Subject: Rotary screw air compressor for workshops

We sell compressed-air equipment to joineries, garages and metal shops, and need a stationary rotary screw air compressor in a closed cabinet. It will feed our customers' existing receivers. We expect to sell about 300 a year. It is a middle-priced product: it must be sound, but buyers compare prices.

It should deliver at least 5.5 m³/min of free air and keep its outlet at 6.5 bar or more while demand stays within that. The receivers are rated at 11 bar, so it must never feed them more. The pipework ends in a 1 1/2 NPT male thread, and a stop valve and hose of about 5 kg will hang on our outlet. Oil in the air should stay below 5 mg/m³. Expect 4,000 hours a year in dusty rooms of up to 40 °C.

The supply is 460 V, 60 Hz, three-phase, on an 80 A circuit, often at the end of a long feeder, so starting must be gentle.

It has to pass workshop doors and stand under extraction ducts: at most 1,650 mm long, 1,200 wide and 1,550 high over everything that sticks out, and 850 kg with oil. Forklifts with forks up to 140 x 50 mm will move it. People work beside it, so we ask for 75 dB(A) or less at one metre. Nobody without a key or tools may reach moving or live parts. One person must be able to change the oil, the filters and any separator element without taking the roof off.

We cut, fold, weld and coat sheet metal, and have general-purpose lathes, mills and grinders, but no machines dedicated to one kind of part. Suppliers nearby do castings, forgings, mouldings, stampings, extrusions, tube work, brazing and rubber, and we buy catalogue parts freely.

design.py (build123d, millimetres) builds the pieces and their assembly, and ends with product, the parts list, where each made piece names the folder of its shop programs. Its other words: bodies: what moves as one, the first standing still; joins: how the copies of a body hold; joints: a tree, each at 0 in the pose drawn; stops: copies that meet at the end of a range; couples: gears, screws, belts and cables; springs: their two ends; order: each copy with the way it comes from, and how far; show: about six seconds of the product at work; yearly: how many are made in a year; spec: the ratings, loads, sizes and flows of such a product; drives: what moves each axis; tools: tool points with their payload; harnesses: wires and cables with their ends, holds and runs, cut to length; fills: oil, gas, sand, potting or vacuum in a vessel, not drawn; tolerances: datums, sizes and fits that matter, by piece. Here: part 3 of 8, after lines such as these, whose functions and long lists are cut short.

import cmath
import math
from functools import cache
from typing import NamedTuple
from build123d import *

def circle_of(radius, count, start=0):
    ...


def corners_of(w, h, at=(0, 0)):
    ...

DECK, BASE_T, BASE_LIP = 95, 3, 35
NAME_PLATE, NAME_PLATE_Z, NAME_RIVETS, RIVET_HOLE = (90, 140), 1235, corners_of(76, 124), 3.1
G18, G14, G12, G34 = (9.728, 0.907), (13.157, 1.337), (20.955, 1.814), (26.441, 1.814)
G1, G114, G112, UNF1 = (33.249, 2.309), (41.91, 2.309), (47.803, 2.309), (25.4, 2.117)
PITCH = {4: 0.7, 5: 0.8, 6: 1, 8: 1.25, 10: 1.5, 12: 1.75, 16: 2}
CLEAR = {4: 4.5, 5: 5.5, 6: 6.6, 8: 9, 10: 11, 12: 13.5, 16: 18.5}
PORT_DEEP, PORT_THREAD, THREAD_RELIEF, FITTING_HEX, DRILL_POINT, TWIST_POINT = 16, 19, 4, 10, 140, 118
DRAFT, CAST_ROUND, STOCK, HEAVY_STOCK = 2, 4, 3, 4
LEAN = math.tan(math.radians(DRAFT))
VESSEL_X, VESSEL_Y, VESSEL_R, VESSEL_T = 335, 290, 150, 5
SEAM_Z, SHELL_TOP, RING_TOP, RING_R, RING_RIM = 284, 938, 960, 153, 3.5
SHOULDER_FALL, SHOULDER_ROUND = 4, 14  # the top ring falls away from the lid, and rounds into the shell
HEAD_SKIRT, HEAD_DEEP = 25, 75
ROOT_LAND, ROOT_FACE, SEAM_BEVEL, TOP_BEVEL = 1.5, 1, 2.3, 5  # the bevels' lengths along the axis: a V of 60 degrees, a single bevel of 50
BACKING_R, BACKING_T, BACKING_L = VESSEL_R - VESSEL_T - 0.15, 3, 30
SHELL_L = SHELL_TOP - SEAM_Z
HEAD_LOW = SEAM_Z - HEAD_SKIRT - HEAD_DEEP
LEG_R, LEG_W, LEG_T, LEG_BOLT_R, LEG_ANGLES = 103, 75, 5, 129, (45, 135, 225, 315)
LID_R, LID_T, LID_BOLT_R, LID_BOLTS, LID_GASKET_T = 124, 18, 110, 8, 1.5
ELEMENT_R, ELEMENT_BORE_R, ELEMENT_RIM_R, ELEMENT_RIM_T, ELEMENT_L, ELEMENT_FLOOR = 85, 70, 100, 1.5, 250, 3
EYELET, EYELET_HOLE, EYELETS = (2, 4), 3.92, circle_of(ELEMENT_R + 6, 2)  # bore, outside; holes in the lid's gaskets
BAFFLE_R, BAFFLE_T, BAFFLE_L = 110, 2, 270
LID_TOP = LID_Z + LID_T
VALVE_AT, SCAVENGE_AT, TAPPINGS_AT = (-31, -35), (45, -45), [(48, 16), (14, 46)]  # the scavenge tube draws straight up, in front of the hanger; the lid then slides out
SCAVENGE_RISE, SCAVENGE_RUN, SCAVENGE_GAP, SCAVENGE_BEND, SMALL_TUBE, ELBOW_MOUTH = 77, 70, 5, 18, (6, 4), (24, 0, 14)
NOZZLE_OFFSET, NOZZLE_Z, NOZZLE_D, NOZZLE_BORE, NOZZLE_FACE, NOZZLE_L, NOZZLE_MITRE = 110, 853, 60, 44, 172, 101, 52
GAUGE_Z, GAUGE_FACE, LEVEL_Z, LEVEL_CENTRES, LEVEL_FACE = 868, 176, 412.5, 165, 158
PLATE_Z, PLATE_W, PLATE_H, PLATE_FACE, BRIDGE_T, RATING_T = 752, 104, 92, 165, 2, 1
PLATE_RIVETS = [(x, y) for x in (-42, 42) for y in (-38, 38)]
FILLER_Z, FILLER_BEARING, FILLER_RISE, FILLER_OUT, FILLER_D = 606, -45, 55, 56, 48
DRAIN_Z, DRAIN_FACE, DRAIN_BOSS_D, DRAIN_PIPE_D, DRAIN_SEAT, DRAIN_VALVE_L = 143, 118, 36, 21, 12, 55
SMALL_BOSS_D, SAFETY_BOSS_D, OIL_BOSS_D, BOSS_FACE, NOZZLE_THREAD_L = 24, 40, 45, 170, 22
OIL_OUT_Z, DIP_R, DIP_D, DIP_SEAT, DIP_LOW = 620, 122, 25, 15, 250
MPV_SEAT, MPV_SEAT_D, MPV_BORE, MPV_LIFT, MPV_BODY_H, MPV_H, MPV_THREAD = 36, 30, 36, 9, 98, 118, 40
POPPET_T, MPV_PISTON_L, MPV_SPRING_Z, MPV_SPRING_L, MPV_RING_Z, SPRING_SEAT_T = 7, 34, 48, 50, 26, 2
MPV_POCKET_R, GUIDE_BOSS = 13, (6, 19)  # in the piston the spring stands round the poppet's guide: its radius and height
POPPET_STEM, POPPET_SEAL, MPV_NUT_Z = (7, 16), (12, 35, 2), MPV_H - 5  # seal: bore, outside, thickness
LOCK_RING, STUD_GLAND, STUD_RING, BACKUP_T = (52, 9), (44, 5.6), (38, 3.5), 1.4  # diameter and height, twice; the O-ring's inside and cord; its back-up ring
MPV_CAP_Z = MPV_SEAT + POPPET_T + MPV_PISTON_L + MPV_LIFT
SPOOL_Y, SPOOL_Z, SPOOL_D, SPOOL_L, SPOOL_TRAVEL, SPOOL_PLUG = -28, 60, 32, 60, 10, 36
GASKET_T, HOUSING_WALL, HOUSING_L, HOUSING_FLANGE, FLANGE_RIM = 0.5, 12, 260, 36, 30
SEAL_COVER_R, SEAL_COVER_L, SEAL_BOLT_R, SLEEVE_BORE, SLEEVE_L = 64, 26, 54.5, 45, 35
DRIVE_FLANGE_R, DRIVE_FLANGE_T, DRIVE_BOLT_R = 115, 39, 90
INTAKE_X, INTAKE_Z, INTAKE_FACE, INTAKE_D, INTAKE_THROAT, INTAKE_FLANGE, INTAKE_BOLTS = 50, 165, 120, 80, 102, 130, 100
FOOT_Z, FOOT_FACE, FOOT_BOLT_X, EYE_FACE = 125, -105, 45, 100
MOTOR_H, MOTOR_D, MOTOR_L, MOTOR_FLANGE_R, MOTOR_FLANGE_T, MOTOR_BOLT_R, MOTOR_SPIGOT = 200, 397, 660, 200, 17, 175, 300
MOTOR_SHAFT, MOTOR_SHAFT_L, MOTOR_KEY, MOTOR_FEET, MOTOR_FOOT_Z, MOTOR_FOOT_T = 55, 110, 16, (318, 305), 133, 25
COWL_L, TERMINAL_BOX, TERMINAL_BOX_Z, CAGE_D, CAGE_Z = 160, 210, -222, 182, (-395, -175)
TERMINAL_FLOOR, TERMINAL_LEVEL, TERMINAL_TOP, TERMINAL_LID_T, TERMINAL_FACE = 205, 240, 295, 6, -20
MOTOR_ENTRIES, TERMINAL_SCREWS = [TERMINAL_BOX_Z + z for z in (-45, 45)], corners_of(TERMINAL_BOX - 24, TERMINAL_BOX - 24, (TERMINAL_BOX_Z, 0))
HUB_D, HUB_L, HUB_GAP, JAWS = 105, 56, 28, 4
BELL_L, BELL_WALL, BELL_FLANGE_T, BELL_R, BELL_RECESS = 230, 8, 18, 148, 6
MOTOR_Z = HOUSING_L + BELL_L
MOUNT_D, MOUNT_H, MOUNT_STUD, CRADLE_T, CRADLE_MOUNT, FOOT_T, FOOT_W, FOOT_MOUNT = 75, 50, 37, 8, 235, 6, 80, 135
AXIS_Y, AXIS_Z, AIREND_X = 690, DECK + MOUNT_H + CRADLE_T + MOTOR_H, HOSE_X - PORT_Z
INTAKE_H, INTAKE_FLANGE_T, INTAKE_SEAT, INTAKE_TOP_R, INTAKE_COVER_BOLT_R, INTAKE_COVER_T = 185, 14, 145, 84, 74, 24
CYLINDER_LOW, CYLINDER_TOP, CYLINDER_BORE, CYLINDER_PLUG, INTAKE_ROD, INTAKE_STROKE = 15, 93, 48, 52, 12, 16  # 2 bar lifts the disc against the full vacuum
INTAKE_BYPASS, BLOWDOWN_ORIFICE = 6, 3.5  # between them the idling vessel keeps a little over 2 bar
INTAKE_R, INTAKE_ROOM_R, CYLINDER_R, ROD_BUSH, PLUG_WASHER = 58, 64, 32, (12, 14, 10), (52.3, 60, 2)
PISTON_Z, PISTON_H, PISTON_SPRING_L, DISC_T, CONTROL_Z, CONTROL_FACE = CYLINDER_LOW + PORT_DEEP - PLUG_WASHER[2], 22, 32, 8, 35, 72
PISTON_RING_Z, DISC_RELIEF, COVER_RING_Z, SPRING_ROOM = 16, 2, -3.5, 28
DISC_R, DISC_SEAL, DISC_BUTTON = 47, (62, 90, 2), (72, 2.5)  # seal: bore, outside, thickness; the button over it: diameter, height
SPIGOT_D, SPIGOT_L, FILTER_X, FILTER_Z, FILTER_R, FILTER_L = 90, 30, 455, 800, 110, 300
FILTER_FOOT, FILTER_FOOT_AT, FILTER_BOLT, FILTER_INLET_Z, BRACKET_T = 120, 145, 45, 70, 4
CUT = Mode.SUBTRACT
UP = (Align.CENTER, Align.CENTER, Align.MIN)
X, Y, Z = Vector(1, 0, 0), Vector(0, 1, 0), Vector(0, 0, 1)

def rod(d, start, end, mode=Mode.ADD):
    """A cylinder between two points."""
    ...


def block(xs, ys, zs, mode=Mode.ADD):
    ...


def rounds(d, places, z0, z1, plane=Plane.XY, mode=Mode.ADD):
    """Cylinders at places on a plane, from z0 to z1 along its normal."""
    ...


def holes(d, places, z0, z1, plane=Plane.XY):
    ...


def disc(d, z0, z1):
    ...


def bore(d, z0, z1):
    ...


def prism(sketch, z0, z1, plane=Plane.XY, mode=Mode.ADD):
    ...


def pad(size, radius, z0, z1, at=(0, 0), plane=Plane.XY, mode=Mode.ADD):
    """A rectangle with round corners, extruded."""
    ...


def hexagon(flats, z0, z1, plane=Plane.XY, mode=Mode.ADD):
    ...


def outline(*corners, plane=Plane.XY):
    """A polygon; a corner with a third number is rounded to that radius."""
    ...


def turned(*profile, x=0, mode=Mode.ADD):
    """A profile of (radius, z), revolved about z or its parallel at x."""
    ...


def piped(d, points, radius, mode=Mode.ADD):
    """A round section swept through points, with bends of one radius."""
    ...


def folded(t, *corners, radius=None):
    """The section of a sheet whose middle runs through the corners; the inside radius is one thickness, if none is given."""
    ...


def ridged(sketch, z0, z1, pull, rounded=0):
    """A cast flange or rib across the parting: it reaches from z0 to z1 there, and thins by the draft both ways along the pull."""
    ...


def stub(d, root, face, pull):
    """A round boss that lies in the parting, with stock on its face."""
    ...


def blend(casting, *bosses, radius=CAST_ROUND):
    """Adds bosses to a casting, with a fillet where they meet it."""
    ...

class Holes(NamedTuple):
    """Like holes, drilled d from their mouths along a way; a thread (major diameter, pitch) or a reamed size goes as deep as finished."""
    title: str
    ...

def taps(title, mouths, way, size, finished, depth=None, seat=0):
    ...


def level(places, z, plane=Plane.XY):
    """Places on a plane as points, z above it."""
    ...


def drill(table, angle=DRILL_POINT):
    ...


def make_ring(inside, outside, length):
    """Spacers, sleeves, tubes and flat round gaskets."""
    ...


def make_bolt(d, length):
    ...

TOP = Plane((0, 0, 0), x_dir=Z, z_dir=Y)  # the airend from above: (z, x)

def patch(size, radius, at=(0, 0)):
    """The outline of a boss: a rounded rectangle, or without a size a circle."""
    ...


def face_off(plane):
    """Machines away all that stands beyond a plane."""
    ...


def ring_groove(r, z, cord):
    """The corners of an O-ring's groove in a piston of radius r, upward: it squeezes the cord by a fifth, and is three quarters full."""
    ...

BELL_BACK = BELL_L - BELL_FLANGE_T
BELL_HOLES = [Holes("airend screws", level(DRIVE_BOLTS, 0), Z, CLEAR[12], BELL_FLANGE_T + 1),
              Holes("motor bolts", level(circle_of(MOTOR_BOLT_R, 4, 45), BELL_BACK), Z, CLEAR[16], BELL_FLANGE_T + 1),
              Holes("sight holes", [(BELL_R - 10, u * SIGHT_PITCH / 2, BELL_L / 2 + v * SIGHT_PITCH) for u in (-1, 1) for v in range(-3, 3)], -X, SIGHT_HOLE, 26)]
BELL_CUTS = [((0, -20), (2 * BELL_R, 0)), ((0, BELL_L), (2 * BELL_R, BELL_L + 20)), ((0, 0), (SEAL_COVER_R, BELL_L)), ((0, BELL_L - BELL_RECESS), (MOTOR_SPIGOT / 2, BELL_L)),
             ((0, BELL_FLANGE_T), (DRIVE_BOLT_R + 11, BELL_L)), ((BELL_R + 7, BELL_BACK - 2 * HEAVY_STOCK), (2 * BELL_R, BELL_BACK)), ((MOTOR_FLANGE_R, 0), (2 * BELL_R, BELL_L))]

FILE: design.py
@cache
def bell_pattern():
    """As cast, with the motor's end on the parting."""
    low, top, floor, back = -HEAVY_STOCK, BELL_L + HEAVY_STOCK, BELL_FLANGE_T + STOCK, BELL_BACK - STOCK
    hole, rim, inside = SEAL_COVER_R - HEAVY_STOCK, MOTOR_FLANGE_R + HEAVY_STOCK, BELL_R - BELL_WALL
    with BuildPart() as casting:
        turned((hole - 1, low), (DRIVE_FLANGE_R - 1, low, 2), (DRIVE_FLANGE_R, floor, 40), (BELL_R, back, 6), (rim, back, 2), (rim + 1, top), (inside + 1, top),
               (inside, back, 40), (DRIVE_FLANGE_R - BELL_WALL, floor, 6), (hole, floor, 2))
    return casting.part


def turn_off(cuts):
    for (r0, z0), (r1, z1) in cuts:
        turned((r0, z0), (r1, z0), (r1, z1), (r0, z1), mode=CUT)


def make_bell():
    with BuildPart() as bell:
        add(bell_pattern())
        turn_off(BELL_CUTS)
        drill(BELL_HOLES)
    return bell.part


def jaws(count, start, z0, z1, play):
    half = math.tan(math.radians(45 / JAWS - play))
    with BuildSketch() as sectors:
        with PolarLocations(0, count, start):
            Polygon((10, -10 * half), (HUB_D, -HUB_D * half), (HUB_D, HUB_D * half), (10, 10 * half), align=None)
        Circle(HUB_D / 2, mode=Mode.INTERSECT)
        Circle(33, mode=CUT)
    prism(sectors.sketch, z0, z1)


def make_hub(shaft, key_w, key_deep, start):
    with BuildPart() as hub:
        disc(HUB_D, -HUB_L, 0)
        jaws(JAWS, start, 0, HUB_GAP - 3.5, 0.05)
        bore(shaft, -HUB_L, 0)
        block((-key_w / 2, key_w / 2), (0, shaft / 2 + key_deep), (-HUB_L, 0), CUT)
        rod(8, (0, 0, -HUB_L / 2), (0, HUB_D, -HUB_L / 2), CUT)
    return hub.part


def make_spider():
    with BuildPart() as spider:
        disc(65.8, 0, HUB_GAP)
        jaws(2 * JAWS, 90 / JAWS, 3.5, HUB_GAP - 3.5, 0)
        with Locations((0, 0, HUB_GAP / 2)), PolarLocations(33, 2 * JAWS, 90 / JAWS):
            Box(4, 11, HUB_GAP - 7)
        bore(51, 0, HUB_GAP)
    return spider.part


def make_motor():
    """The flange's face lies on z = 0, the shaft points to +z, and y is up."""
    front, back, feet_z = -92, COWL_L - MOTOR_L, -MOTOR_FOOT_Z - MOTOR_FEET[1] / 2
    feet, spigot = corners_of(*MOTOR_FEET[::-1], (feet_z, 0)), MOTOR_SPIGOT / 2 - 0.04
    with BuildPart() as motor:
        with BuildSketch(Plane.XY.offset(back)):
            Circle(0.44 * MOTOR_D)
            with PolarLocations(0.45 * MOTOR_D - 2, 36, 5):
                Rectangle(0.1 * MOTOR_D, 7)
        extrude(amount=front - back)
        turned((0, front - 20), (190, front - 20), (190, front), (150, front + 30), (150, -MOTOR_FLANGE_T), (MOTOR_FLANGE_R, -MOTOR_FLANGE_T), (MOTOR_FLANGE_R, 0), (spigot, 0), (spigot, 5), (0, 5))
        holes(44, feet, MOTOR_FOOT_T - MOTOR_H, -85, TOP)  # room for the foot nuts
        for side in (-1, 1):
            block((side * 105, side * 194), (-MOTOR_H, MOTOR_FOOT_T - MOTOR_H), (feet_z - 185, feet_z + 185))
            block((side * 105, side * 128), (-MOTOR_H, -110), (feet_z - 170, feet_z + 170))
        pad((TERMINAL_BOX, TERMINAL_BOX), 12, 140, TERMINAL_TOP, (TERMINAL_BOX_Z, 0), TOP)
        pad((TERMINAL_BOX - 20, TERMINAL_BOX - 20), 30, TERMINAL_FLOOR, TERMINAL_TOP, (TERMINAL_BOX_Z, 0), TOP, CUT)
        pad((170, 50), 3, TERMINAL_FLOOR, TERMINAL_LEVEL + 15, (TERMINAL_BOX_Z, TERMINAL_FACE - 25), TOP)  # terminal board
        holes(6, TERMINAL_SCREWS, TERMINAL_TOP - 14, TERMINAL_TOP, TOP)
        holes(32, [(TERMINAL_LEVEL, z) for z in MOTOR_ENTRIES], 0, TERMINAL_BOX, Plane.YZ)
        rod(36, (0, 170, -400), (0, 210, -400))
        with Locations(Pos(0, 235, -400) * Rot(Y=90)):  # lifting eye
            Torus(24, 7)
        holes(CLEAR[16], feet, -MOTOR_H, MOTOR_FOOT_T - MOTOR_H, TOP)
        holes(CLEAR[16], circle_of(MOTOR_BOLT_R, 4, 45), -MOTOR_FLANGE_T, 0)
        bore(MOTOR_SHAFT + 0.2, back, 5)
        bore(CAGE_D + 2, CAGE_Z[0] - 20, CAGE_Z[1] + 20)
    return motor.part


def make_terminal_lid():
    with BuildPart() as lid:
        pad((TERMINAL_BOX + 6, TERMINAL_BOX + 6), 15, TERMINAL_TOP, TERMINAL_TOP + TERMINAL_LID_T, (TERMINAL_BOX_Z, 0), TOP)
        holes(CLEAR[6], TERMINAL_SCREWS, TERMINAL_TOP, TERMINAL_TOP + TERMINAL_LID_T, TOP)
    return lid.part


def make_motor_cowl():
    with BuildPart() as cowl:
        disc(MOTOR_D, -MOTOR_L, COWL_L - MOTOR_L)
        fillet(cowl.edges().group_by(Axis.Z)[0], 20)
        bore(MOTOR_D - 24, 3 - MOTOR_L, COWL_L - MOTOR_L)
        with BuildSketch(Plane.XY.offset(-MOTOR_L)):
            for radius in range(160, 40, -16):
                Circle(radius)
                Circle(radius - 10, mode=CUT)
            with PolarLocations(0, 3):
                Rectangle(MOTOR_D, 14, mode=CUT)
        extrude(amount=3, mode=CUT)
    return cowl.part


def make_motor_shaft():
    with BuildPart() as shaft:
        disc(MOTOR_SHAFT, 40 - MOTOR_L, MOTOR_SHAFT_L)
        disc(CAGE_D, *CAGE_Z)
        block((-MOTOR_KEY / 2, MOTOR_KEY / 2), (0, MOTOR_SHAFT / 2 + 4), (8, MOTOR_SHAFT_L - 5))
        with Locations((0, 0, COWL_L / 2 - MOTOR_L)):
            Cylinder(40, 64)
            with PolarLocations(88, 7):
                Box(110, 3, 64)
    return shaft.part


def make_motor_cradle():
    x, y = MOTOR_FEET[1] / 2 + 32, MOTOR_FEET[0] / 2 + 35
    tip = CRADLE_MOUNT + MOUNT_D / 2
    with BuildPart() as cradle:
        with BuildSketch() as plan:
            Polygon((x, -y), (x, y), (40, tip), (-40, tip), (-x, y), (-x, -y), (-40, -tip), (40, -tip), align=None)
            Rectangle(260, 230, mode=CUT)
            fillet(plan.vertices(), 20)
        extrude(amount=CRADLE_T)
        holes(CLEAR[16], corners_of(*MOTOR_FEET[::-1]), 0, CRADLE_T)  # IEC 200L feet
        holes(CLEAR[12], [(0, -CRADLE_MOUNT), (0, CRADLE_MOUNT)], 0, CRADLE_T)
    return cradle.part


def make_airend_foot():
    low, top, web, end = FOOT_T / 2, AXIS_Z + FOOT_FACE - DECK - MOUNT_H - FOOT_T / 2, 85, FOOT_MOUNT + MOUNT_D / 2
    with BuildPart() as foot:
        prism(folded(FOOT_T, (-end, low), (-web, low), (-web, top), (web, top), (web, low), (end, low)), -FOOT_W / 2, FOOT_W / 2, Plane.YZ)
        holes(CLEAR[12], [(0, side * y) for y in (FOOT_BOLT_X, FOOT_MOUNT) for side in (-1, 1)], 0, top + FOOT_T)
    return foot.part


@cache
def make_mount_plate():
    with BuildPart() as plate:
        disc(MOUNT_D, 0, 3)
        disc(12, -MOUNT_STUD, 0)
    return plate.part


@cache
def make_mount_rubber():
    with BuildPart() as rubber:
        disc(MOUNT_D, 3, MOUNT_H - 3)
    return rubber.part


# ======== Intake valve and air filter
CYLINDER_ROOF, SPRING_ROOF = PISTON_Z + PISTON_H + INTAKE_STROKE, PISTON_Z + PISTON_H + PISTON_SPRING_L

# From its mouth: the plug's thread, a relief that the control air enters, a lead-in, the piston's bore, the spring's room, and the bush's seat
CYLINDER = [(CYLINDER_PLUG / 2, CYLINDER_LOW), (CYLINDER_PLUG / 2, CONTROL_Z - 3), (CYLINDER_PLUG / 2 + 0.3, CONTROL_Z - 3), (CYLINDER_PLUG / 2 + 0.3, CONTROL_Z + 3),
            (CYLINDER_BORE / 2 + 0.8, CONTROL_Z + 3), (CYLINDER_BORE / 2, CONTROL_Z + 5.5), (CYLINDER_BORE / 2, CYLINDER_ROOF), (SPRING_ROOM / 2, CYLINDER_ROOF),
            (SPRING_ROOM / 2, SPRING_ROOF), (ROD_BUSH[1] / 2, SPRING_ROOF), (ROD_BUSH[1] / 2, CYLINDER_TOP)]
# From the top: a lead-in, the cover's seat and the disc's room, and the lower seat
DISC_ROOM = [(INTAKE_ROOM_R + 0.5, INTAKE_H), (INTAKE_ROOM_R, INTAKE_H - 1.5), (INTAKE_ROOM_R, INTAKE_SEAT), (INTAKE_D / 2, INTAKE_SEAT), (INTAKE_D / 2, INTAKE_SEAT - 15)]
INTAKE_SCREWS, INTAKE_COVER_SCREWS = corners_of(INTAKE_BOLTS, INTAKE_BOLTS), circle_of(INTAKE_COVER_BOLT_R, 6)
INTAKE_HOLES = [
    Holes("flange screws", level(INTAKE_SCREWS, 0), Z, CLEAR[10], INTAKE_FLANGE_T + 1),
    taps("cover screws", level(INTAKE_COVER_SCREWS, INTAKE_H), -Z, 8, 18),
    Holes("bypass", [(0, 49, INTAKE_SEAT)], -Z, INTAKE_BYPASS, 22),
    Holes("vent", [(0, -9.8, CYLINDER_TOP)], -Z, 3, CYLINDER_TOP - SPRING_ROOF + 1),
    taps("control port", [(0, -CONTROL_FACE, CONTROL_Z)], Y, G14, 13, seat=25),
    Holes("control air", [(0, 13 - CONTROL_FACE, CONTROL_Z)], Y, 5, CONTROL_FACE - 12 - CYLINDER_BORE / 2),
]


@cache
def intake_pattern():
    """The outside as cast; it parts through the axis and the control port."""
    half, neck, top, rim = INTAKE_FLANGE / 2, INTAKE_ROOM_R + 7, INTAKE_H + 2 * STOCK - 0.5, INTAKE_H - 26
    flange = outline(*[corner for way in (1, -1) for corner in ((way * half, way * half, 15), (0, way * half * (1 + LEAN)), (-way * half, way * half, 15))])
    with BuildPart() as casting:
        turned((0, 0), (INTAKE_R, 0), (INTAKE_R, INTAKE_SEAT - 25, 10), (neck, INTAKE_SEAT - 8, 10), (neck, rim - 1, CAST_ROUND), (INTAKE_TOP_R, rim, 3), (INTAKE_TOP_R, top + 1), (0, top + 1))
        add(ridged(patch(None, INTAKE_TOP_R + 1), -INTAKE_H, top, X), mode=Mode.INTERSECT)
        blend(casting, ridged(flange, -STOCK - half * LEAN, INTAKE_FLANGE_T + 2 + half * LEAN, X), radius=2)
        blend(casting, stub(24, (0, 0, CONTROL_Z), (0, -CONTROL_FACE, CONTROL_Z), X), radius=2)
    return casting.part


@cache
def intake_core():
    """The air's way, round the control cylinder and its two webs."""
    low, top, r, seat, room = -3 * STOCK, INTAKE_H + 3 * STOCK, INTAKE_THROAT / 2, INTAKE_D / 2 - STOCK, INTAKE_ROOM_R - STOCK
    mouth, hollow, pocket = CYLINDER_LOW - STOCK, CYLINDER_BORE / 2 - STOCK, SPRING_ROOM / 2 - STOCK
    with BuildPart() as cylinder:
        turned((0, mouth), (CYLINDER_R, mouth, 2), (CYLINDER_R, CYLINDER_ROOF + 5, 10), (17, CYLINDER_TOP + STOCK, 2), (0, CYLINDER_TOP + STOCK))
        with BuildPart(mode=Mode.PRIVATE) as webs:
            pad((18, 44), 8.9, -INTAKE_R, INTAKE_R, (0, CONTROL_Z + 8), Plane.XZ)
        blend(cylinder, webs.part, radius=3)
        turned((0, mouth), (hollow, mouth), (hollow, CYLINDER_ROOF - STOCK - 2, 3), (pocket, CYLINDER_ROOF - STOCK, 3), (pocket, SPRING_ROOF - STOCK, 4), (0, SPRING_ROOF - STOCK), mode=CUT)
    with BuildPart() as core:
        turned((0, low), (r, low), (r, INTAKE_SEAT - 19, 8), (seat, INTAKE_SEAT - 4, 3), (seat, INTAKE_SEAT + STOCK, 2), (room, INTAKE_SEAT + STOCK, CAST_ROUND), (room, top), (0, top))
        add(cylinder.part, mode=CUT)
        fillet(core.edges(Select.NEW), 3)
    return core.part


def make_intake_body():
    """The control cylinder stands in the air stream; the seat has a bypass for starting and idling."""
    with BuildPart() as body:
        add(intake_pattern())
        add(intake_core(), mode=CUT)
        turn_off([((0, -20), (INTAKE_FLANGE, 0)), ((0, INTAKE_H), (INTAKE_FLANGE, INTAKE_H + 20)), ((INTAKE_R + 3, INTAKE_FLANGE_T), (INTAKE_FLANGE, INTAKE_FLANGE_T + 6)),
                  ((0, 0), (CYLINDER_R + 2, CYLINDER_LOW)), ((0, CYLINDER_TOP), (CYLINDER_R, INTAKE_SEAT))])
        for profile in (CYLINDER, DISC_ROOM):
            turned((0, profile[0][1]), *profile, (0, profile[-1][1]), mode=CUT)
        drill(INTAKE_HOLES)
    return body.part


def make_intake_gasket():
    with BuildPart() as gasket:
        pad((INTAKE_FLANGE, INTAKE_FLANGE), 15, 0, GASKET_T)
        bore(INTAKE_THROAT + 2, 0, GASKET_T)
        holes(CLEAR[10], INTAKE_SCREWS, 0, GASKET_T)
    return gasket.part


BLOWDOWN_PORT, INDICATOR_PORT = (Vector(0, side * (INTAKE_TOP_R - 2), INTAKE_COVER_T / 2) for side in (-1, 1))
INTAKE_COVER_HOLES = [Holes("screws", level(INTAKE_COVER_SCREWS, 0), Z, CLEAR[8], INTAKE_COVER_T + 1),
                      taps("blowdown port", [BLOWDOWN_PORT], Y, G14, 13, seat=28), Holes("blowdown", [BLOWDOWN_PORT + Y * 13], Y, 8, 33),
                      taps("indicator port", [INDICATOR_PORT], -Y, G18, 10, seat=20), Holes("indicator", [INDICATOR_PORT - Y * 10], -Y, 5, 36)]


def make_intake_cover():
    """Its underside is the backflow seat; the vessel blows down into one side, and the filter's indicator reads the other."""
    top, r, hose = INTAKE_COVER_T + SPIGOT_L, INTAKE_ROOM_R - 0.05, SPIGOT_D / 2
    with BuildPart() as cover:
        turned((38, 0), (r - 9, 0), (r - 6, -7), (r - 0.5, -7), (r, -6), *ring_groove(r, COVER_RING_Z, 2), (r, 0), (INTAKE_TOP_R, 0), (INTAKE_TOP_R, INTAKE_COVER_T - 1),
               (INTAKE_TOP_R - 1, INTAKE_COVER_T), (hose, INTAKE_COVER_T), *[corner for z in (top - 15, top - 9) for corner in ring_groove(hose, z, 2)],  # the hose grips in these
               (hose, top - 2), (hose - 1, top), (hose - 4, top), (38, INTAKE_COVER_T))
        drill(INTAKE_COVER_HOLES)
    return cover.part


ROD_STUD = (8, 11, 2.5)  # thread, length, relief
PISTON_HOLES = [taps("rod", [(0, 0, PISTON_H)], -Z, ROD_STUD[0], ROD_STUD[1] + 2)]
ROD_HOLES = [Holes("tommy hole", [(0, INTAKE_ROD / 2, 8)], -Y, 3, INTAKE_ROD + 1)]


def make_intake_piston():
    r = CYLINDER_BORE / 2 - 0.04
    with BuildPart() as piston:
        turned((0, 0), (8, 0), (8, 9), (r - 0.5, 9), (r, 10), *ring_groove(r, PISTON_RING_Z, 3), (r, PISTON_H - 1), (r - 0.5, PISTON_H), (0, PISTON_H))
        drill(PISTON_HOLES)
    return piston.part


def make_piston_rod():
    r, tip, (d, stud, relief) = INTAKE_ROD / 2 - 0.02, INTAKE_SEAT - PISTON_Z - PISTON_H, ROD_STUD
    with BuildPart() as stem:
        turned((0, -stud), (d / 2 - 1, -stud), (d / 2, 1 - stud), (d / 2, -relief), (d / 2 - 0.9, -relief), (d / 2 - 0.9, 0), (r, 0), (r, tip - 2), (r - 1, tip), (0, tip))
        drill(ROD_HOLES)
    return stem.part


DISC_SLEEVE = (16, INTAKE_SEAT - CYLINDER_TOP - 2)
DISC_HOLES = [Holes("guide", [(0, 0, -DISC_SLEEVE[1])], Z, INTAKE_ROD - 0.2, DISC_SLEEVE[1] + 2, DISC_SLEEVE[1] + 1, reamed=INTAKE_ROD + 0.05),
              Holes("vent", [(DISC_SLEEVE[0] / 2, 0, -5)], -X, 2, 6)]


def make_intake_disc():
    """Its underside is relieved outside a narrow seat, which limits the area that the vacuum holds. The backflow seal is stretched over the button on its top."""
    (d, sleeve), (hole, _, t), button, top = DISC_SLEEVE, DISC_SEAL, DISC_BUTTON[0] / 2, DISC_T + DISC_BUTTON[1]
    with BuildPart() as plate:
        turned((0, -sleeve), (d / 2 - 1, -sleeve), (d / 2, 1 - sleeve), (d / 2, 0), (INTAKE_D / 2 + 2, 0), (DISC_R, DISC_RELIEF), (DISC_R, DISC_T - t),
               (hole / 2, DISC_T - t), (hole / 2, DISC_T), (button, DISC_T), (button, DISC_T + 1), (button - 3, top), (0, top))
        drill(DISC_HOLES)
    return plate.part


def make_valve_seal(sizes):
    """A flat rubber ring, which grips the neck under its button."""
    hole, d, t = sizes
    return make_ring(hole - 0.4, d, t)


@cache
def make_solenoid():
    """A valve with a G1/4 stud below, a push-in socket for 6 mm tube above, and its coil toward +x."""
    with BuildPart() as valve:
        disc(G14[0], -10, 0)
        hexagon(19, 0, 8)
        pad((26, 26), 2, 8, 44)
        disc(13, 44, 58)
        pad((30, 32), 5, 13, 55, (0, 26), Plane.YZ)
        bore(4, -10, 44)
        bore(6, 44, 58)
    return valve.part


def make_intake_elbow():
    rise = FILTER_Z - AXIS_Z - INTAKE_FACE - GASKET_T - INTAKE_H - INTAKE_COVER_T
    path = [(0, 0, 0), (0, 0, rise), (FILTER_X - AIREND_X - INTAKE_Z, 0, rise)]
    with BuildPart() as elbow:
        piped(SPIGOT_D + 10, path, 75)
        piped(SPIGOT_D, path, 75, CUT)
    return elbow.part


@cache
def make_hose_clip():
    with BuildPart() as clip:
        disc(SPIGOT_D + 11.6, -6, 6)
        rod(10, (-12, SPIGOT_D / 2 + 10, 0), (14, SPIGOT_D / 2 + 10, 0))
        bore(SPIGOT_D + 10, -6, 6)
    return clip.part


def make_air_filter():
    """The clean side's spigot points to -z, the foot to -y and the inlet to +x."""
    with BuildPart() as canister:
        disc(2 * FILTER_R, 0, FILTER_L)
        fillet(canister.edges().group_by(Axis.Z)[0], 8)
        disc(SPIGOT_D, -SPIGOT_L, 0)
        for z in range(190, 280, 20):
            disc(2 * FILTER_R + 6, z, z + 5)
        rod(96, (0, 0, FILTER_INLET_Z), (FILTER_R + 30, 0, FILTER_INLET_Z))
        pad((50, 2 * FILTER_BOLT + 30), 5, -FILTER_FOOT, -80, (FILTER_FOOT_AT, 0), TOP)
        bore(2 * FILTER_R - 8, 4, FILTER_L)
        disc(SPIGOT_D, 0, 18)  # the element's seal is pushed over this
        bore(SPIGOT_D - 8, -SPIGOT_L, 18)
        rod(88, (0, 0, FILTER_INLET_Z), (FILTER_R + 30, 0, FILTER_INLET_Z), CUT)
        holes(8, [(FILTER_FOOT_AT, side * FILTER_BOLT) for side in (-1, 1)], -FILTER_FOOT, 14 - FILTER_FOOT, TOP)
    return canister.part


def pores(radius, z0, z1, count, width):
    with Locations((0, 0, z0)), PolarLocations(radius, count):
        Box(radius, width, z1 - z0, align=UP, mode=CUT)


def make_filter_indicator():
    """Its red sleeve shows when the element is clogged; the button on its end resets it."""
    with BuildPart() as indicator:
        disc(G18[0], -8, 0)
        hexagon(14, 0, 7)
        turned((0, 7), (12, 7), (17, 12), (17, 20), (16, 20), (16, 44), (17, 44), (17, 50, 2), (6, 50), (6, 55, 2), (0, 55))
    return indicator.part


def make_air_element():
    with BuildPart() as element:
        disc(160, 4, FILTER_L + 26)
        bore(SPIGOT_D, 4, FILTER_L + 16)
        pores(60, 20, FILTER_L, 18, 3)
    return element.part


def make_air_filter_cover():
    with BuildPart() as cover:
        disc(2 * FILTER_R + 8, FILTER_L - 15, FILTER_L + 30)
        fillet(cover.edges().group_by(Axis.Z)[-1], 10)
        bore(2 * FILTER_R, FILTER_L - 15, FILTER_L)
        bore(2 * FILTER_R - 8, FILTER_L, FILTER_L + 26)
    return cover.part


def make_filter_bracket():
    """It stands on the bell's flange, under the two upper motor bolts."""
    top = FILTER_Z - FILTER_FOOT - AXIS_Z
    screws = FILTER_X + FILTER_FOOT_AT - AIREND_X - MOTOR_Z + BELL_FLANGE_T
    left, right = INTAKE_X - FILTER_BOLT - 20, INTAKE_X + FILTER_BOLT + 20
    with BuildPart() as bracket:
        prism(folded(BRACKET_T, (100, -BRACKET_T / 2), (top - BRACKET_T / 2, -BRACKET_T / 2), (top - BRACKET_T / 2, screws - 25)), -150, 150, Plane.YZ)
        with BuildSketch():
            Polygon((150, 100), (150, 145), (right, top - 20), (right, top), (left, top), (left, top - 20), (-150, 145), (-150, 100), align=None)
            Circle(BELL_R + 8, mode=CUT)
        extrude(amount=-100, mode=Mode.INTERSECT)
        holes(CLEAR[16], circle_of(MOTOR_BOLT_R, 4, 45)[:2], -BRACKET_T, 0)
        holes(CLEAR[8], [(screws, INTAKE_X + side * FILTER_BOLT) for side in (-1, 1)], top - BRACKET_T, top, TOP)
    return bracket.part


# ======== Separator vessel. Each boss has its face on z = 0 and runs into the vessel along -z
FILLER_WAY = X.rotate(Axis.Y, -FILLER_RISE).rotate(Axis.Z, FILLER_BEARING)
FILLER_FACE = (X * VESSEL_R).rotate(Axis.Z, FILLER_BEARING) + Z * FILLER_Z + FILLER_WAY * FILLER_OUT
FILLER_L = 104
LID_HOLES = circle_of(LID_BOLT_R, LID_BOLTS)
LEVEL_BOLTS_Z = [LEVEL_Z - LEVEL_CENTRES / 2, LEVEL_Z + LEVEL_CENTRES / 2]
SHELL_HOLES = [Holes(title, [mouth - Z * SEAM_Z for mouth in mouths], way, d, depth) for title, mouths, way, d, depth in (
    ("gauges", [Vector(0, -VESSEL_R, z) for z in (GAUGE_Z, *LEVEL_BOLTS_Z)], Y, SMALL_BOSS_D, 2 * VESSEL_T),
    ("safety valve", [Vector(0, VESSEL_R, GAUGE_Z)], -Y, SAFETY_BOSS_D, 2 * VESSEL_T),
    ("oil outlet", [Vector(VESSEL_R, 0, OIL_OUT_Z)], -X, OIL_BOSS_D, 2 * VESSEL_T),
    ("nozzle", [Vector(-VESSEL_R, -NOZZLE_OFFSET, NOZZLE_Z)], X, NOZZLE_D, VESSEL_R),
    ("filler", [FILLER_FACE], -FILLER_WAY, FILLER_D, FILLER_L + 10))]
RING_H, RING_SPIGOT = RING_TOP - SHELL_TOP, (VESSEL_R - VESSEL_T - 0.25, -8)
RING_OUTSIDE = [RING_SPIGOT, (RING_SPIGOT[0], 0), (RING_R, 0, 2), (RING_R, RING_H + RING_RIM - SHOULDER_FALL, SHOULDER_ROUND), (LID_R, RING_H + RING_RIM)]
RING_INSIDE = [(ELEMENT_RIM_R + 0.3, RING_H + RING_RIM), (ELEMENT_RIM_R + 0.3, RING_H), (ELEMENT_R + 0.5, RING_H), (ELEMENT_R + 0.5, RING_SPIGOT[1])]
RING_HOLES = [taps("lid bolts", level(LID_HOLES, RING_H + RING_RIM), -Z, 12, 19)]
LID_DRILLINGS = [Holes("bolts", level(LID_HOLES, LID_T), -Z, CLEAR[12], LID_T + 1), taps("tappings", level([SCAVENGE_AT, *TAPPINGS_AT], LID_T), -Z, G18, LID_T + 2)]


def weld_bevel(end, length):
    """What is turned off the wall's outer edge at that height."""
    root, past = VESSEL_R - VESSEL_T + ROOT_FACE, VESSEL_R + VESSEL_T - ROOT_FACE
    return [(root, end), (past, end + 2 * length), (past, end - length), (root, end - length)]


SHELL_BEVELS, HEAD_BEVEL = [weld_bevel(ROOT_LAND, SEAM_BEVEL), weld_bevel(SHELL_L - ROOT_LAND, -TOP_BEVEL)], weld_bevel(0, -SEAM_BEVEL)


def make_backing_ring():
    """Tacked into the head, it centres the shell and carries the root of the closing seam"""
    return make_ring(2 * (BACKING_R - BACKING_T), 2 * BACKING_R, BACKING_L)


def make_shell():
    with BuildPart() as shell:
        add(make_ring(2 * (VESSEL_R - VESSEL_T), 2 * VESSEL_R, SHELL_L))
        for bevel in SHELL_BEVELS:
            turned(*bevel, mode=CUT)
        drill(SHELL_HOLES)
    return shell.part


def make_dished_head():
    """A 2:1 ellipsoidal head with a straight skirt; the seam lies on z = 0."""
    with BuildPart() as head:
        with BuildSketch(Plane.XZ):
            with Locations((0, -HEAD_SKIRT)):
                Ellipse(VESSEL_R, HEAD_DEEP)
                Ellipse(VESSEL_R - VESSEL_T, HEAD_DEEP - VESSEL_T, mode=CUT)
            with Locations((DRAIN_BOSS_D / 2, -HEAD_SKIRT)):
                Rectangle(VESSEL_R, VESSEL_R, align=(Align.MIN, Align.MAX), mode=Mode.INTERSECT)
            with Locations((VESSEL_R, 0)):
                Rectangle(VESSEL_T, HEAD_SKIRT, align=Align.MAX)
        revolve(axis=Axis.Z)
        turned(*HEAD_BEVEL, mode=CUT)
    return head.part


def make_top_ring():
    with BuildPart() as ring:
        turned(*RING_OUTSIDE, *RING_INSIDE)
        drill(RING_HOLES, TWIST_POINT)
    return ring.part


GLAND_FLOOR = LID_T - STUD_GLAND[1]
LID_GLAND = [(STUD_GLAND[0] / 2, GLAND_FLOOR), (STUD_GLAND[0] / 2, LID_T - 1.2), (STUD_GLAND[0] / 2 + 0.7, LID_T)]


def make_lid():
    """A plain bore above the valve's thread squeezes the O-ring by a fifth against the stud's neck; the gland is 82% full."""
    with BuildPart() as lid:
        disc(2 * LID_R, 0, LID_T)
        chamfer(lid.edges().group_by(Axis.Z)[-1], 1.5)
        holes(G114[0], [VALVE_AT], 0, LID_T)
        with BuildPart(mode=Mode.PRIVATE) as gland:
            turned((0, GLAND_FLOOR), *LID_GLAND, (0, LID_T))
        add(Pos(VALVE_AT) * gland.part, mode=CUT)
        drill(LID_DRILLINGS)
    return lid.part


def chased(size, mouth, length):
    """An inside thread that is cut on the lathe, with its relief."""
    bore(size[0], mouth - length, mouth)
    bore(size[0] + 0.5, mouth - length - THREAD_RELIEF, mouth - length)


def make_nozzle():
    """The tangential inlet, G1 1/2, mitred to the shell's inside."""
    with BuildPart() as nozzle:
        disc(NOZZLE_D, -NOZZLE_L - NOZZLE_D, 0)
        bore(NOZZLE_BORE, -NOZZLE_L - NOZZLE_D, 0)
        chased(G112, 0, NOZZLE_THREAD_L)
        split(bisect_by=Plane((0, 0, -NOZZLE_L), z_dir=Z.rotate(Axis.Y, NOZZLE_MITRE)))
    return nozzle.part


class Boss(NamedTuple):
    d: float
    length: float
    thread: tuple
    passage: float


GAUGE_BOSS, LEVEL_BOSS = Boss(SMALL_BOSS_D, 33, G14, 5), Boss(SMALL_BOSS_D, 15, (12, PITCH[12]), 0)
FILLER_NECK, SAFETY_BOSS = Boss(FILLER_D, FILLER_L, G1, 30), Boss(SAFETY_BOSS_D, 28, G34, 20)
OIL_BOSS, DRAIN_PIPE = Boss(OIL_BOSS_D, BOSS_FACE - DIP_R + 20, G1, 22), Boss(30, DRAIN_FACE - DRAIN_SEAT, G12, 14)
DIP_HOLES = [Holes("dip tube", [(DIP_SEAT, 0, DIP_R - BOSS_FACE)], -X, 20, DIP_SEAT - 2, seat=DIP_D)]
OIL_BOSS_DEEP, DRAIN_TOP = OIL_BOSS.length - 9, HEAD_LOW + VESSEL_T - DRAIN_Z
DRAIN_HOLES = [Holes("sump", [(0, 0, DRAIN_TOP)], -Z, 18, DRAIN_TOP + 8), Holes("pipe", [(0, -DRAIN_SEAT, 0)], Y, DRAIN_PIPE.passage, DRAIN_SEAT - 2, seat=DRAIN_PIPE_D)]


def port(boss, depth=None):
    """The thread in a boss's face, and the passage behind it."""
    return [taps("port", [(0, 0, 0)], -Z, boss.thread, PORT_THREAD + 1), Holes("passage", [(0, 0, 0)], -Z, boss.passage, depth or boss.length + 1)][:1 + bool(boss.passage)]


@cache
def make_boss(sizes, depth=None):
    with BuildPart() as boss:
        disc(sizes.d, -sizes.length, 0)
        chamfer(boss.edges().group_by(Axis.Z)[-1], 1)
        drill(port(sizes, depth))
    return boss.part


def make_oil_boss():
    with BuildPart() as boss:
        add(make_boss(OIL_BOSS, OIL_BOSS_DEEP))
        drill(DIP_HOLES)
    return boss.part


def make_drain_boss():
    with BuildPart() as boss:
        disc(DRAIN_BOSS_D, -DRAIN_BOSS_D / 2, DRAIN_TOP)
        drill(DRAIN_HOLES)
    return boss.part


def make_drain_pipe():
    with BuildPart() as pipe:
        turned((0, 0), (DRAIN_PIPE.d / 2, 0), (DRAIN_PIPE.d / 2, -24), (DRAIN_PIPE_D / 2, -29), (DRAIN_PIPE_D / 2, -DRAIN_PIPE.length), (0, -DRAIN_PIPE.length))
        drill(port(DRAIN_PIPE))
    return pipe.part


@cache
def make_leg():
    """Its top is cut to the head's curve."""
    equator, share = SEAM_Z - HEAD_SKIRT - DECK, math.sqrt(1 - (LEG_R / VESSEL_R) ** 2)
    with BuildPart() as leg:
        prism(folded(LEG_T, (LEG_T / 2, equator), (LEG_T / 2, LEG_T / 2), (VESSEL_R - LEG_R, LEG_T / 2)), -LEG_W / 2, LEG_W / 2, Plane.XZ)
        with BuildSketch(Plane.YZ):
            with Locations((0, equator)):
                Ellipse(VESSEL_R * share, HEAD_DEEP * share)
        extrude(amount=LEG_T, mode=CUT)
        holes(CLEAR[10], [(LEG_BOLT_R - LEG_R, 0)], 0, LEG_T)
    return leg.part


def make_plate_bridge():
    side = (PLATE_W + BRIDGE_T) / 2
    leg = PLATE_FACE - math.sqrt(VESSEL_R**2 - (PLATE_W / 2) ** 2)
    with BuildPart() as bridge:
        prism(folded(BRIDGE_T, (-side, -leg), (-side, -BRIDGE_T / 2), (side, -BRIDGE_T / 2), (side, -leg)), -PLATE_H / 2, PLATE_H / 2, Plane.XZ)
        holes(RIVET_HOLE, PLATE_RIVETS, -BRIDGE_T, 0)
    return bridge.part


def make_rating_plate():
    with BuildPart() as plate:
        pad((PLATE_W - 6, PLATE_H - 4), 2, 0, RATING_T)
        holes(RIVET_HOLE, PLATE_RIVETS, 0, RATING_T)
    return plate.part


def make_baffle():
    return make_ring(2 * (BAFFLE_R - BAFFLE_T), 2 * BAFFLE_R, BAFFLE_L)


def make_dip_tube():
    return make_ring(DIP_D - 4, DIP_D, OIL_OUT_Z - DIP_SEAT - DIP_LOW)


def make_lid_gasket():
    """Copper eyelets in its holes lead the element's static charge to ring and lid."""
    with BuildPart() as gasket:
        disc(2 * ELEMENT_RIM_R, 0, LID_GASKET_T)
        bore(2 * ELEMENT_R + 1, 0, LID_GASKET_T)
        holes(EYELET_HOLE, EYELETS, 0, LID_GASKET_T)
    return gasket.part


def make_separator_element():
    with BuildPart() as element:
        disc(2 * ELEMENT_RIM_R, 0, ELEMENT_RIM_T)
        disc(2 * ELEMENT_R, -ELEMENT_L, 0)
        bore(2 * ELEMENT_BORE_R, ELEMENT_FLOOR - ELEMENT_L, ELEMENT_RIM_T)
        pores(ELEMENT_BORE_R, 30 - ELEMENT_L, -40, 4, 1.5)
    return element.part


SCAVENGE_LOW = RING_TOP + LID_GASKET_T - ELEMENT_L + ELEMENT_FLOOR + SCAVENGE_GAP - LID_TOP


def make_scavenge_tube():
    path = [(0, 0, SCAVENGE_LOW), (0, 0, SCAVENGE_RISE), (SCAVENGE_RUN, 0, SCAVENGE_RISE)]
    with BuildPart() as tube:
        piped(SMALL_TUBE[0], path, SCAVENGE_BEND)
        piped(SMALL_TUBE[1], path, SCAVENGE_BEND, CUT)
    return tube.part


@cache
def make_tube_fitting(passage):
    """G1/8 to 6 mm tube."""
    with BuildPart() as fitting:
        disc(G18[0], -7, 0)
        hexagon(14, 0, 6)
        disc(10, 6, 10)
        hexagon(12, 10, 22)
        bore(passage, -7, 8)
        bore(6, 8, 22)
    return fitting.part


def make_tube_elbow():
    """G1/8 to a 6 mm tube, which leaves along x"""
    side, (reach, _, rise) = Plane.YZ.shift_origin((0, 0, ELBOW_MOUTH[2])), ELBOW_MOUTH
    with BuildPart() as elbow:
        disc(G18[0], -7, 0)
        pad((12, 12), 2, 0, rise + 6)
        rounds(10, [(0, 0)], 0, reach - 12, side)
        hexagon(12, reach - 12, reach, side)
        bore(4, -7, rise + 2)
        holes(3.5, [(0, 0)], 0, reach, side)
        holes(6, [(0, 0)], reach - 14, reach, side)
    return elbow.part


def make_check_valve():
    with BuildPart() as valve:
        hexagon(14, -12, 42)
        disc(20, 2, 28)
        bore(6, -12, 0)
        bore(1.2, 0, 30)
        bore(6, 30, 42)
    return valve.part


def make_gauge_case():
    with BuildPart() as case:
        turned((0, -11), (G14[0] / 2, -11), (G14[0] / 2, 8), (28, 8), (31, 11), (31, 30), (34, 30), (34, 35), (32, 38), (29, 38), (29, 31), (0, 31))
        block((-7, 7), (-7, 7), (0, 8))
    return case.part


def make_gauge_dial():
    with BuildPart() as dial:
        disc(58, 31, 32)
        with Locations((0, 0, 32)), PolarLocations(24, 17, -45, 270, endpoint=True):
            Box(5, 0.8, 0.6, mode=CUT)
        bore(2.1, 31, 32)
    return dial.part


def make_gauge_pointer():
    with BuildPart() as pointer:
        with BuildSketch(Plane.XY.offset(33).rotated((0, 0, 225))):
            Polygon((-10, -1.8), (24, -0.4), (24, 0.4), (-10, 1.8), align=None)
            Circle(3)
        extrude(amount=0.6)
        disc(2, 31.1, 33)
    return pointer.part


def make_level_gauge():
    """A strip with a window, on two hollow bolts."""
    bolts = [(0, side * LEVEL_CENTRES / 2) for side in (-1, 1)]
    with BuildPart() as gauge:
        pad((34, LEVEL_CENTRES + 35), 2, 0, 18)
        pad((18, LEVEL_CENTRES - 40), 3, 12, 18, mode=CUT)
        rod(6, (0, -LEVEL_CENTRES / 2, 8), (0, LEVEL_CENTRES / 2, 8), CUT)
        holes(12.2, bolts, 0, 18)
    return gauge.part


def make_level_glass():
    with BuildPart() as glass:
        pad((18, LEVEL_CENTRES - 40), 3, 12, 18)
        for y in (-40, 40):  # low and high marks
            block((-9, 9), (y - 0.5, y + 0.5), (17.5, 18), CUT)
    return glass.part


@cache
def make_level_bolt():
    with BuildPart() as bolt:
        add(make_bolt(12, 30))
        disc(24, 0, 1.5)
        bore(5, -30, -7)
        rod(4, (0, -7, -10), (0, 7, -10), CUT)
    return bolt.part


def make_safety_valve():
    with BuildPart() as valve:
        turned((0, -14), (G34[0] / 2, -14), (G34[0] / 2, 0), (15, 0), (15, 62), (10, 68), (10, 80), (3, 80), (3, 88), (0, 88))
        hexagon(32, 0, 14)
        with Locations(Pos(0, 0, 96) * Rot(X=90)):
            Torus(11, 1)
        bore(15, -14, 16)
        rod(12, (0, -16, 28), (0, 16, 28), CUT)
    return valve.part


def make_drain_valve():
    """The pipe runs along x, the stem along z."""
    half = DRAIN_VALVE_L / 2
    with BuildPart() as body:
        rod(29, (-14, 0, 0), (14, 0, 0))
        disc(15, 0, 29)
        for end in (-1, 1):
            hexagon(26, end * 13.5, end * half, Plane.YZ)
            holes(G12[0], [(0, 0)], end * (half - 13), end * half, Plane.YZ)
        holes(15, [(0, 0)], -half, half, Plane.YZ)
        Sphere(11.6, mode=CUT)
        bore(8.1, 0, 29)
    return body.part


def make_drain_lever():
    """Ball, stem and lever; the ball's bore lies along the lever."""
    with BuildPart() as lever:
        Sphere(11.5)
        disc(8, 0, 38)
        holes(15, [(0, 0)], -12, 12, Plane.YZ)
        prism(folded(3, (-8, 31), (12, 31), (26, 48), (60, 50)), -8, 8, Plane.XZ)
        pad((19, 7), 3, 0, 60, plane=Plane((30, 0, 48.2), x_dir=Y, z_dir=(17, 0, 1)))
        hexagon(13, 32.5, 37)
    return lever.part


# ======== Minimum pressure valve
MPV_PORT_Z, MPV_PORT_FACE, MPV_NECK, MPV_NECK_D, MPV_RELIEF_R = 50, 48, 16, 49, 19.2
MPV_GROOVE = (-STUD_GLAND[1], 2.5)  # the O-ring's neck still spans the lid's gland with the valve a whole turn further in
# The adjustable stud G1 1/4 from its end, with that neck and a relief; the cap's thread, a lead-in, the piston's bore and the seat; the outlet G1 1/4, along its own axis
MPV_STUD = [(G114[0] / 2 - 1.5, -LID_T), (G114[0] / 2, 1 - LID_T), (G114[0] / 2, MPV_GROOVE[0]), *((MPV_RELIEF_R, z) for z in MPV_GROOVE), (G114[0] / 2, MPV_GROOVE[1]),
            (G114[0] / 2, MPV_NECK - THREAD_RELIEF), (MPV_RELIEF_R, MPV_NECK - THREAD_RELIEF), (MPV_RELIEF_R, MPV_NECK), (MPV_NECK_D / 2, MPV_NECK)]
MPV_INSIDE = [(MPV_THREAD / 2, MPV_BODY_H), (MPV_THREAD / 2, MPV_CAP_Z - 1), (MPV_THREAD / 2 + 0.2, MPV_CAP_Z - 1), (MPV_THREAD / 2 + 0.2, MPV_CAP_Z - 4), (MPV_BORE / 2 + 0.8, MPV_CAP_Z - 4),
              (MPV_BORE / 2, MPV_CAP_Z - 6), (MPV_BORE / 2, MPV_SEAT), (MPV_SEAT_D / 2, MPV_SEAT), (MPV_SEAT_D / 2, MPV_STUD[0][1])]
MPV_PORT_DEEP = PORT_THREAD + 4


@cache
def valve_pattern():
    """The outside as cast; it parts through the axis and the outlet."""
    low, top, r = MPV_STUD[0][1] - STOCK, MPV_BODY_H + STOCK, MPV_NECK_D / 2
    with BuildPart() as casting:
        turned((0, low - 1), (r, low, 2), (r, MPV_NECK + 3, 6), (38, 36, 8), (38, 72, 3), (30, 76, 3), (30, MPV_BODY_H - 3, 3), (24, top), (0, top + 1))
        blend(casting, stub(54, (0, 0, MPV_PORT_Z), (0, MPV_PORT_FACE, MPV_PORT_Z), X), radius=2)
    return casting.part


@cache
def valve_core():
    """The inlet, the chamber round the seat, and the piston's bore."""
    low, top, inlet, r = MPV_STUD[0][1] - 2 * STOCK, MPV_BODY_H + 2 * STOCK, MPV_SEAT_D / 2 - STOCK, MPV_BORE / 2 - STOCK
    with BuildPart() as core:
        turned((0, low), (inlet, low), (inlet, MPV_SEAT + 2), (MPV_BORE / 2 - 1, MPV_SEAT + 2), (MPV_BORE / 2 + 1, MPV_SEAT - 2, 2), (29, MPV_SEAT + 1, 5), (29, MPV_SEAT + 21, 6),
               (r, MPV_SEAT + 22, 2), (r, top), (0, top))
    return core.part


def make_valve_body():
    with BuildPart() as body:
        add(valve_pattern())
        add(valve_core(), mode=CUT)
        face_off(Plane.XY.offset(MPV_BODY_H))
        turned((0, -30), (0, MPV_STUD[0][1]), *MPV_STUD, (30, MPV_NECK), (30, -30), mode=CUT)
        turned((0, MPV_BODY_H), *MPV_INSIDE, (0, MPV_STUD[0][1]), mode=CUT)
        face_off(Plane(Y * MPV_PORT_FACE, z_dir=Y))
        rod(G114[0], (0, MPV_PORT_FACE - MPV_PORT_DEEP, MPV_PORT_Z), (0, MPV_PORT_FACE, MPV_PORT_Z), CUT)
    return body.part


LOCK_RING_HOLES = [Holes("hook spanner", [(*at, LOCK_RING[1] / 2 + 1)], -Vector(at).normalized(), 4, 2.5) for at in circle_of(LOCK_RING[0] / 2, 4)]

def make_backup_ring():
    """Its scarf cut lets it open over the stud's thread"""
    with BuildPart() as ring:
        add(make_ring(2 * MPV_RELIEF_R, STUD_GLAND[0], BACKUP_T))
        with Locations(Location((MPV_RELIEF_R, 0, BACKUP_T / 2), (22, 0, 0))):
            Box(10, 10, 0.2, mode=CUT)
    return ring.part


def make_lock_ring():
    """The valve is screwed in by hand until its outlet faces the hose."""
    d, high = LOCK_RING
    with BuildPart() as ring:
        turned((G114[0] / 2, 0), (d / 2, 0), (d / 2, high - 1), (d / 2 - 1, high), (G114[0] / 2, high))
        drill(LOCK_RING_HOLES, TWIST_POINT)
    return ring.part


CAP_R, CAP_FLATS, CAP_FLATS_Z, CAP_ROOF = 24, 41, 6, 4
CAP_HOLES = [Holes("vent", [(0, 10.5, MPV_NUT_Z - MPV_BODY_H)], -Z, 2, MPV_NUT_Z - MPV_BODY_H - CAP_ROOF + 1)]


def make_valve_cap():
    """The adjusting screw's lock nut lies in a recess"""
    low, top, nut, r = MPV_CAP_Z - MPV_BODY_H, MPV_H - MPV_BODY_H, MPV_NUT_Z - MPV_BODY_H, MPV_THREAD / 2
    with BuildPart() as cap:
        turned((14, low), (r - 1, low), (r, low + 1), (r, -3), (r - 1.2, -3), (r - 1.2, 0), (CAP_R, 0), (CAP_R, top - 2), (CAP_R - 2, top), (13, top), (13, nut), (5, nut), (5, CAP_ROOF), (14, CAP_ROOF))
        for side in (-1, 1):
            block((side * CAP_FLATS / 2, side * CAP_FLATS), (-CAP_R, CAP_R), (CAP_FLATS_Z, top), CUT)
        drill(CAP_HOLES)
    return cap.part


MPV_POCKET_FLOOR = MPV_SPRING_Z - MPV_SEAT - POPPET_T


def make_valve_piston():
    r, (boss, high), guide, deep = MPV_BORE / 2 - 0.04, GUIDE_BOSS, POPPET_STEM[0] / 2, POPPET_STEM[1] + 0.5
    with BuildPart() as piston:
        turned((guide, 0), (r - 0.5, 0), (r, 1), *ring_groove(r, MPV_RING_Z, 2), (r, MPV_PISTON_L - 0.5), (r - 0.5, MPV_PISTON_L), (MPV_POCKET_R, MPV_PISTON_L),
               (MPV_POCKET_R, MPV_POCKET_FLOOR), (boss, MPV_POCKET_FLOOR), (boss, high), (0, high), (0, deep), (guide, deep))
    return piston.part


def make_poppet():
    """Its seal is stretched over a button, and lies on the seat at z = 0."""
    (hole, d, t), stem, top = POPPET_SEAL, POPPET_STEM[0] / 2 - 0.1, POPPET_T + POPPET_STEM[1]
    with BuildPart() as poppet:
        turned((0, -3), (hole / 2 - 0.5, -3), (hole / 2 + 1, -0.8), (hole / 2 + 1, 0), (hole / 2, 0), (hole / 2, t), (d / 2, t), (d / 2, POPPET_T - 1), (d / 2 - 1, POPPET_T), (stem, POPPET_T),
               (stem, top - 0.5), (stem - 0.5, top), (0, top))
    return poppet.part


def make_spring_seat():
    with BuildPart() as seat:
        disc(25, 0, SPRING_SEAT_T)
        disc(16, -4, 0)
        chamfer(seat.edges().group_by(Axis.Z)[0], 1)
    return seat.part


# ======== Filter head and thermostat
SPOOL_PLANE = Plane((0, SPOOL_Y, SPOOL_Z), x_dir=Y, z_dir=X)
SPOOL_STOP = -SPOOL_L / 2 - SPOOL_TRAVEL
